We supply spares to builders of conveyors and packing machines, whose shafts run from 14 to 42 mm.
We need a taper bush chain sprocket for single-strand chain that fits any of these shafts without machining.

1. Chain: ISO 606, 08B-1 (pitch 12.7 mm, roller 8.51 mm, inner width 7.75 mm). One shaft turn must move 305 mm of chain, within 2%, to keep existing drive ratios.
2. Bush: size 1610, bought apart. Its cone is 57.15 mm at the wide end, 8 degrees included and 25.4 mm long. On a 54 mm circle it has two plain half-pockets, with floors 19 mm below the wide end, and one half-thread 95 degrees from each. It uses two 3/8 BSW screws, tightened to 20 N m. The bush pack holds one; supply the other.
3. A bearing housing 70 mm across, on the same shaft, ends 5 mm inboard of the chain line. The bush goes in and is tightened from the outboard side. Room along the shaft is 28 mm from the housing, with the screws tight.
4. Duty: 3 kW at 700 rev/min, with peaks of 240 N m on the 42 mm shaft and no permanent deformation.
5. Fitters must be able to mount and release it with hand tools and no puller.
6. Indoors, dusty, chain oiled by brush. The teeth should outlast two chains.
7. Mass: 0.65 kg at most, so that a carton of twenty stays under our 15 kg lifting limit.
8. Volume: 1,500 a year in a few batches. Works cost: 14 euros or less.
9. The maker is a general power-transmission works with presses, welding, milling, gear cutting, turning and sawing. Foundries, forges, heat treaters, sintering firms and fastener stockists supply it.

## Design

**What the chain and the bush already settle**

The ratio comes first. 305 mm over a 12.7 mm pitch is 24 teeth, which move 304.8 mm a turn. With 23 teeth it would be 292 mm, 4% short. The pitch circle is 12.7 / sin 7.5° = 97.30 mm.

The steady duty is mild: 3,000 W at 73.3 rad/s is 41 N m, or about 840 N of chain pull at 3.6 m/s. The 240 N m peak governs. I size for 265 N m, a tenth over, which gives 2 × 265 / 0.0973 = 5.45 kN.

Tightening the bush is a second load case, and it is there all the time. At 20 N m and a torque factor of about one sixth, each screw pushes some 12.6 kN, so the pair pushes 25 kN. With friction at 0.14, the cone turns that into 25.2 / (sin 4° + 0.14 cos 4°) = 120 kN of normal force. Spread over π × 55.4 × 25.4 = 4,420 mm², this is 27 MPa trying to burst the hub. The same force holds 120 kN × 0.14 × 0.0277 m = 465 N m on the cone, well over the peak.

**One piece or two**

A toothed plate welded to a hub would waste less steel. But the weld would run round the hub's root, about 8 mm from the screw threads, and the cone would still have to be bored afterwards to run true. The weld is an extra operation and an extra risk, so I make one solid piece.

With the bearing housing only 5 mm inboard of the chain line, the teeth go at the inboard end, and the hub stands behind them. I make the whole length 25.4 mm, the same as the bush. Lengthening the hub to the end of the 28 mm of room would add 1.2 mm that grips no bush and weighs over 20 g. The cone runs right through, from 57.15 mm at the hub face to 53.6 mm at the toothed face, with no shoulder. The screws' torque stops the bush, so every shaft gets its full grip.

**How thick the hub must be**

The chain's side plates allow a hub of up to 83.4 mm under ISO 606. That would add about 60 g to the 0.61 kg I arrive at, and break the mass limit. At 71 mm the wall outside the deepest half-hole would be only 3.5 mm, and 27 × 28.6 / 3.5 gives 221 MPa before any bending. I choose 80 mm. The wall is then 8.2 mm beside the threads and 8.0 mm beside the jacking pocket, where the same sum gives 97 MPa with no help from the rim. At the very mouths, where countersink and chamfer meet, 7.0 mm is left and the figure is 110 MPa.

These thin walls also bend, because they lie off the line of the hoop force. For a 76 mm hub, with 6 mm beside the pocket, I estimate local peaks of 255 to 290 MPa. With 8 mm they fall to 290 × 6 / 8 = 218 MPa. At the torque peak the chain's pull adds 5,450 / (55.4 × 25.4) = 3.9 MPa on one side of the cone, on top of the 27 MPa from tightening. In proportion, the peak rises to 218 × 30.9 / 27 = 249 MPa, still to be tested before release. That decides the material. Grey iron would be at its breaking strength, and plain structural steel, which yields at 195 MPa in bar this thick, would give way. Normalised C45 of that thickness yields at 275 MPa or more. It cuts well and costs little more.

Even in C45, the highest peaks of a 76 mm hub could pass yield by 15 MPa and leave a permanent set, which the brief rules out. The 80 mm hub stays 57 MPa below yield when tightened and 26 MPa at the torque peak, and costs 70 g.

**Three half-holes**

The hub's two half-threads face the bush's plain pockets, so each screw runs in the hub and pushes on the bush. They sit on the 54 mm circle, 95 degrees each way from a third, plain hole. The uneven spacing means that all three holes line up in only one position of the bush.

Four degrees a side is less than the friction angle of 8 degrees, so the cone locks and won't let go by itself. The third hole answers the need for release without a puller. A screw moved into the bush's half-thread bears on its floor and lifts the bush out. The hole is 10 mm across, to clear the 9.5 mm screw, and blind at 14 mm. That leaves 11.4 mm of steel under the floor.

The supplied screw is a stock 3/8 BSW x 5/8 inch socket screw in alloy steel, with a flat point. With its point on the bush's floor, 19 mm down, its socket end lies 3.1 mm below the hub face. A 3/4 inch screw would come level with the face, with nothing in hand for tolerance. A 1/2 inch screw would lose about a quarter of the thread engagement. The 5/8 engages 13.4 mm between its end chamfers, and I estimate 83 MPa of shear in the half-thread.

**Teeth that let the chain in**

The roller seats have a radius of 4.35 mm against the roller's 4.26. The root circle is 88.64 mm, 0.15 mm under the nominal, so a new chain beds down. The seat spans 132 degrees, and convex flanks of 30 mm radius lead out of it. I stop the tips at 101.8 mm, where about 1.5 mm of flat is left. At 104 mm it would be down to 0.4 mm, a sharp edge that wears and chips.

The teeth are 7.2 mm wide between plates 7.75 mm apart. Both sides curve in by 1.3 mm towards the tip, on a 13 mm radius, so that a slightly misaligned chain is guided in.

At the end of the seat the roller pushes with 5.45 × sin 15° / sin 31.5° = 2.7 kN, about half the chain pull. The tooth there is 4.4 mm thick and 6.9 mm wide, so the mean shear is 89 MPa. C45 bar this thick yields in shear at nearly 160. A chain worn 3% long bears higher, 2.1 mm above where the tooth is 5 mm thick, and bends it with about 2,500 × 2.1 × 6 / (7 × 5²) = 180 MPa, against 275.

**Making 1,500 a year**

A forged blank would save steel, but a die set and minimum lots weigh heavily on a few small batches at a 14 euro target. I saw the blank from 105 mm bar. About 2 kg goes in for 0.61 kg out, and I accept the swarf.

The order of cutting matters. A half-hole can't be drilled or tapped cleanly, because the tool is pushed towards the open side. So the blank is faced and given a 40 mm pilot bore, then all three holes are made as whole holes with at least 2 mm of metal between them and the bore, except at the countersinks. The threads go right through, so the tap has no bottom to hit. Next, cone, hub and hub face are turned in one chucking, which opens the holes into halves and keeps the cone true to the hub. Then the toothed face is turned, gripping the plain hub.

The teeth can be hobbed with a chain-sprocket hob or milled with a 6 mm cutter, which the seat radius admits. Between the root circle and the hub's 1 mm fillet there is a 3.3 mm land, so the cutter can run out behind the teeth. Chamfers at the cone's mouths and countersinks on the holes remove burrs that would hold the bush off its seat. The finish is deburring and oil, since a coating would build up in the cone and threads.

**Fitting it**

Nothing is assembled at the works. A half-thread can't hold a screw by itself, so the screw is packed loose. On the machine, both cones are wiped dry and the bush is laid in. The two screws are started, the unit slides onto the shaft with its key, and the screws are tightened in turn. The hub creeps along the bush meanwhile, so the fitter checks the chain line last.

**Check against the brief**

- Chain and ratio: met, 304.8 mm a turn, ISO 606 tooth form.
- Shafts of 14 to 42 mm, bush and second screw: met, since only the bush changes with the shaft.
- Room: met. The toothed face lies 3.6 mm inboard of the chain line, 1.4 mm short of the housing, and the hub face 26.8 mm from the housing, of the 28 allowed, with the screws below it. The chain's plates stay outside 83.4 mm, clear of the 70 mm housing.
- 3 kW and 240 N m: teeth and cone grip are met by calculation at 265 N m. Freedom from permanent deformation isn't shown: the local peak beside the half-holes is about 249 MPa by my estimate, against a yield of 275. It must be worked out for the lowest cone friction, and a stronger steel chosen if it passes yield. That peak is still to be tested. So is the bush's grip on the shaft without a key, which I estimate at 265 N m on 42 mm but only 98 N m on 19 mm. Small shafts need their key for peaks.
- Hand tools, no puller: met, with a 5 mm hexagon key and the jacking pocket. Release takes 120 × (0.14 cos 4° − sin 4°) = 8.4 kN, and one screw gives 12.6.
- Teeth outlasting two chains: to be tested in dust, with brush oiling. I leave them unhardened for cost; C45 can be induction hardened if they wear too fast.
- Mass: met, 0.61 kg against 0.65.
- 1,500 a year in a few batches: met by the choice of process, which needs no dies and only the works' own sawing, turning, milling and gear cutting.
- Cost: not costed, so 14 euros isn't shown. Bar, machine time and screw have to be priced before release. Bar stock, a stock screw and no heat treatment after machining serve it.

Two weak spots stay open. The thin walls leave a margin of only about a tenth for a fitter who overtightens, so the instructions must call for a torque wrench at 20 N m. A loose screw can be lost, so it must be bagged and tied to the sprocket.

design.py (build123d, millimetres) builds the pieces and their assembly, and ends with product, the parts list, where each made piece names the folder of its shop programs. Its other words: bodies: what moves as one, the first standing still; joints: a tree, each at 0 in the pose drawn; order: each copy with the way it comes from, and how far; show: about six seconds of the product at work; stands: false if it is held, hung or bolted down; mounted: what a wall, door or bench holds; comes_out: pulls right out; spins: how it spins; hosted: borne by the machine named in part_of; part_of: the larger machine; yearly: how many are made in a year; spec: the ratings, loads, sizes and flows of such a product; lead: screwed in along its way.

FILE: design.py
import math

from build123d import *


# Teeth: ISO 606, for 08B-1 roller chain
TEETH = 24
CHAIN_PITCH = 12.7
ROLLER_D = 8.51
TIP_D = 101.8
ROOT_PLAY = 0.15  # on the diameter, so that a new chain seats; ISO 606 allows 0 to 0.25
SEAT_R = 4.35
SEAT_ANGLE = 132
FLANK_R = 30
FLANK_SWEEP = 10  # runs out beyond the tip circle
TOOTH_W = 7.2
SIDE_R = 13
SIDE_RELIEF = 1.3
TOOTH_ANGLE = 360 / TEETH
PITCH_D = CHAIN_PITCH / math.sin(math.pi / TEETH)
ROOT_D = PITCH_D - ROLLER_D - ROOT_PLAY
SIDE_D = TIP_D - 2 * math.sqrt(SIDE_R**2 - (SIDE_R - SIDE_RELIEF) ** 2)  # where the teeth begin to narrow

# Hub, with the cone for taper bush 1610, which goes in at the hub end
HUB_D = 80
HUB_FILLET = 1
CHAMFER = 0.5
LENGTH = 25.4
CONE_D = 57.15
CONE_ANGLE = 4  # a side
CONE_TAPER = 2 * math.tan(math.radians(CONE_ANGLE))
CONE_SMALL_D = CONE_D - LENGTH * CONE_TAPER

# Half-holes for taper bush 1610: two threads, 3/8 BSW to BS 84, and a plain jacking pocket
HOLE_CIRCLE = 54
THREAD_D = 9.525
THREAD_PITCH = 25.4 / 16
THREAD_ANGLE = 95  # each way from the pocket: the bush must have its screws 170 degrees apart
COUNTERSINK_D = 11
POCKET_D = 10
POCKET_DEPTH = 14
POCKET_AT = Vector(HOLE_CIRCLE / 2, 0)
THREADS_AT = [POCKET_AT.rotate(Axis.Z, side * THREAD_ANGLE) for side in (-1, 1)]

# Grub screw for taper bush 1610, 3/8 BSW x 5/8, whose coarse thread lies open in the bore
SCREW_L = 25.4 * 5 / 8
SCREW_DEPTH = 19  # of the point under the hub face, where it bears on the bush's pocket floor
SCREW_CORE_D = 7.9
WHITWORTH_ANGLE = 55
GROOVE_W = 1
GROOVE_H = 0.9  # runs out beyond the crests
POINT_D = 7
SOCKET_AF = 5
SOCKET_DEPTH = 5
SCREW_OUT = 360 * SCREW_DEPTH / THREAD_PITCH  # degrees from tight until it leaves the hub face

TORQUE = 265  # N m, at which the bush slips on its largest shaft without a key
CENTRE = (0, 0, TIP_D / 2)
UPRIGHT = Location(CENTRE, (-90, 0, 90 + TOOTH_ANGLE / 2))
SCREW_PLACE = UPRIGHT * Pos(THREADS_AT[0] + (0, 0, LENGTH - SCREW_DEPTH))


def tooth_gap():
    """The roller seat on +x, and the flank that leaves it toward -y."""
    with BuildLine(mode=Mode.PRIVATE):
        seat = CenterArc((ROOT_D / 2 + SEAT_R, 0), SEAT_R, 180 - SEAT_ANGLE / 2, SEAT_ANGLE)
        flank = JernArc(seat @ 1, seat % 1, FLANK_R, -FLANK_SWEEP)
    return seat, flank


def make_sprocket():
    """The toothed face lies on z = 0, and the hub points to +z."""
    seat, flank = tooth_gap()
    with BuildSketch() as gap:
        with BuildLine():
            add(flank)
            Line(flank @ 1, ((flank @ 1).X, 0))
            mirror(about=Plane.XZ)
            add(seat)
        make_face()

    with BuildPart() as sprocket:
        # Rim, hub and cone
        with BuildSketch(Plane.XZ) as section:
            with BuildLine():
                Polyline((SIDE_D / 2, 0), (CONE_SMALL_D / 2, 0), (CONE_D / 2, LENGTH),
                         (HUB_D / 2, LENGTH), (HUB_D / 2, TOOTH_W), (SIDE_D / 2, TOOTH_W))
                back = RadiusArc((SIDE_D / 2, TOOTH_W), (TIP_D / 2, TOOTH_W - SIDE_RELIEF), SIDE_R)
                front = RadiusArc((SIDE_D / 2, 0), (TIP_D / 2, SIDE_RELIEF), -SIDE_R)
                Line(back @ 1, front @ 1)
            make_face()
            fillet(section.vertices().sort_by_distance((HUB_D / 2, TOOTH_W))[0], HUB_FILLET)
            chamfer(section.vertices().group_by(Axis.Y)[-1], CHAMFER)
            chamfer(section.vertices().sort_by(Axis.X)[0], CHAMFER)
        revolve(axis=Axis.Z)

        # Teeth
        with BuildSketch():
            with PolarLocations(0, TEETH):
                add(gap.sketch)
        extrude(amount=TOOTH_W, mode=Mode.SUBTRACT)

        # Half-threads, countersunk at both ends
        with Locations(*THREADS_AT):
            with Locations(Pos(Z=LENGTH), Rot(X=180)):
                CounterSinkHole(THREAD_D / 2, COUNTERSINK_D / 2, LENGTH, 90)

        # Jacking pocket
        with Locations(POCKET_AT + (0, 0, LENGTH)):
            CounterSinkHole(POCKET_D / 2, COUNTERSINK_D / 2, POCKET_DEPTH, 90)
    return sprocket.part


def make_grub_screw():
    """The flat point lies on z = 0, and the socket opens to +z."""
    with BuildPart() as groove:
        with BuildLine():
            Helix(THREAD_PITCH, THREAD_PITCH, THREAD_D / 2)
        with BuildSketch(Plane.XZ):
            with Locations(((SCREW_CORE_D + GROOVE_H) / 2, 0)):
                Trapezoid(GROOVE_W, GROOVE_H, 90 - WHITWORTH_ANGLE / 2, rotation=90)
        sweep(is_frenet=True)

    with BuildPart() as screw:
        Cylinder(THREAD_D / 2, SCREW_L, align=(Align.CENTER, Align.CENTER, Align.MIN))
        chamfer(screw.edges().filter_by(GeomType.CIRCLE), (THREAD_D - POINT_D) / 2)
        for turn in range(round(SCREW_L / THREAD_PITCH)):
            with Locations((0, 0, turn * THREAD_PITCH)):
                add(groove.part, mode=Mode.SUBTRACT)
        with BuildSketch(Plane.XY.offset(SCREW_L)):
            RegularPolygon(SOCKET_AF / 2, 6, major_radius=False)
        extrude(amount=-SOCKET_DEPTH, mode=Mode.SUBTRACT)
    return screw.part


if __name__ == "__main__":
    assembly = Compound(children=[
        UPRIGHT * make_sprocket(),  # Sprocket-1
        SCREW_PLACE * make_grub_screw(),  # Grub screw-1
    ])

product = {
    "name": "Taper bush simplex chain sprocket, 08B-1, 24 teeth, for bush 1610",
    "yearly": 1500,
    "pieces": {
        "Sprocket": {"folder": "sprocket", "material": "steel C45", "finish": "steel"},
        "Grub screw": {"bought": "hexagon socket set screw 3/8 BSW x 5/8, flat point",
                       "material": "alloy steel 42CrMo4", "finish": "steel", "grams": 7,
                       "threads": [{"male": True, "d": THREAD_D, "pitch": THREAD_PITCH,
                                    "from": [0, 0, SCREW_L], "to": [0, 0, 0]}]},
    },
    "bodies": {"wheel": ["Sprocket-1"], "screw": ["Grub screw-1"]},
    # The other half of the screw's hole belongs to the machine's bush, which keeps the screw
    # in the thread and stops it at 0. Until the bush is in, the screw only lies in its groove
    "joints": [{"name": "bush screw", "type": "screw", "on": "wheel", "moves": "screw",
                "at": list(SCREW_PLACE.position), "axis": [0, 1, 0], "pitch": THREAD_PITCH,
                "range": [0, SCREW_OUT], "hosted": True, "comes_out": True}],
    "spins": {"axis": [0, 1, 0], "at": list(CENTRE)},  # turns with the machine's shaft and bush
    "order": [{"put": ["Sprocket-1"]},
              {"put": ["Grub screw-1"], "from": [0, 1, 0], "travel": 30,  # on the machine, after its bush
               "lead": THREAD_PITCH, "at": list(SCREW_PLACE.position)}],
    "show": [{"move": {"bush screw": SCREW_OUT / 2}, "seconds": 1.5},
             {"move": {"bush screw": 0}, "seconds": 1.5},
             {"move": {"spin": 360}, "seconds": 3, "steady": True}],
    "stands": False,
    "mounted": ["Sprocket-1"],  # wedged on the shaft by a bush and a second screw that are sold apart
    "part_of": "roller chain drive",
    "spec": {"size": [TIP_D, LENGTH, TIP_D], "grams": 610,
             "mates": [["Sprocket-1", "taper hub 1610"], ["Sprocket-1", "sprocket 08B"]],
             # The whole chain pull on one tooth, which really takes about half of it
             "loads": [{"on": "Sprocket-1", "newtons": round(2000 * TORQUE / PITCH_D), "way": [1, 0, 0],
                        "at": [0, TOOTH_W / 2, (TIP_D + PITCH_D) / 2]}]},
}
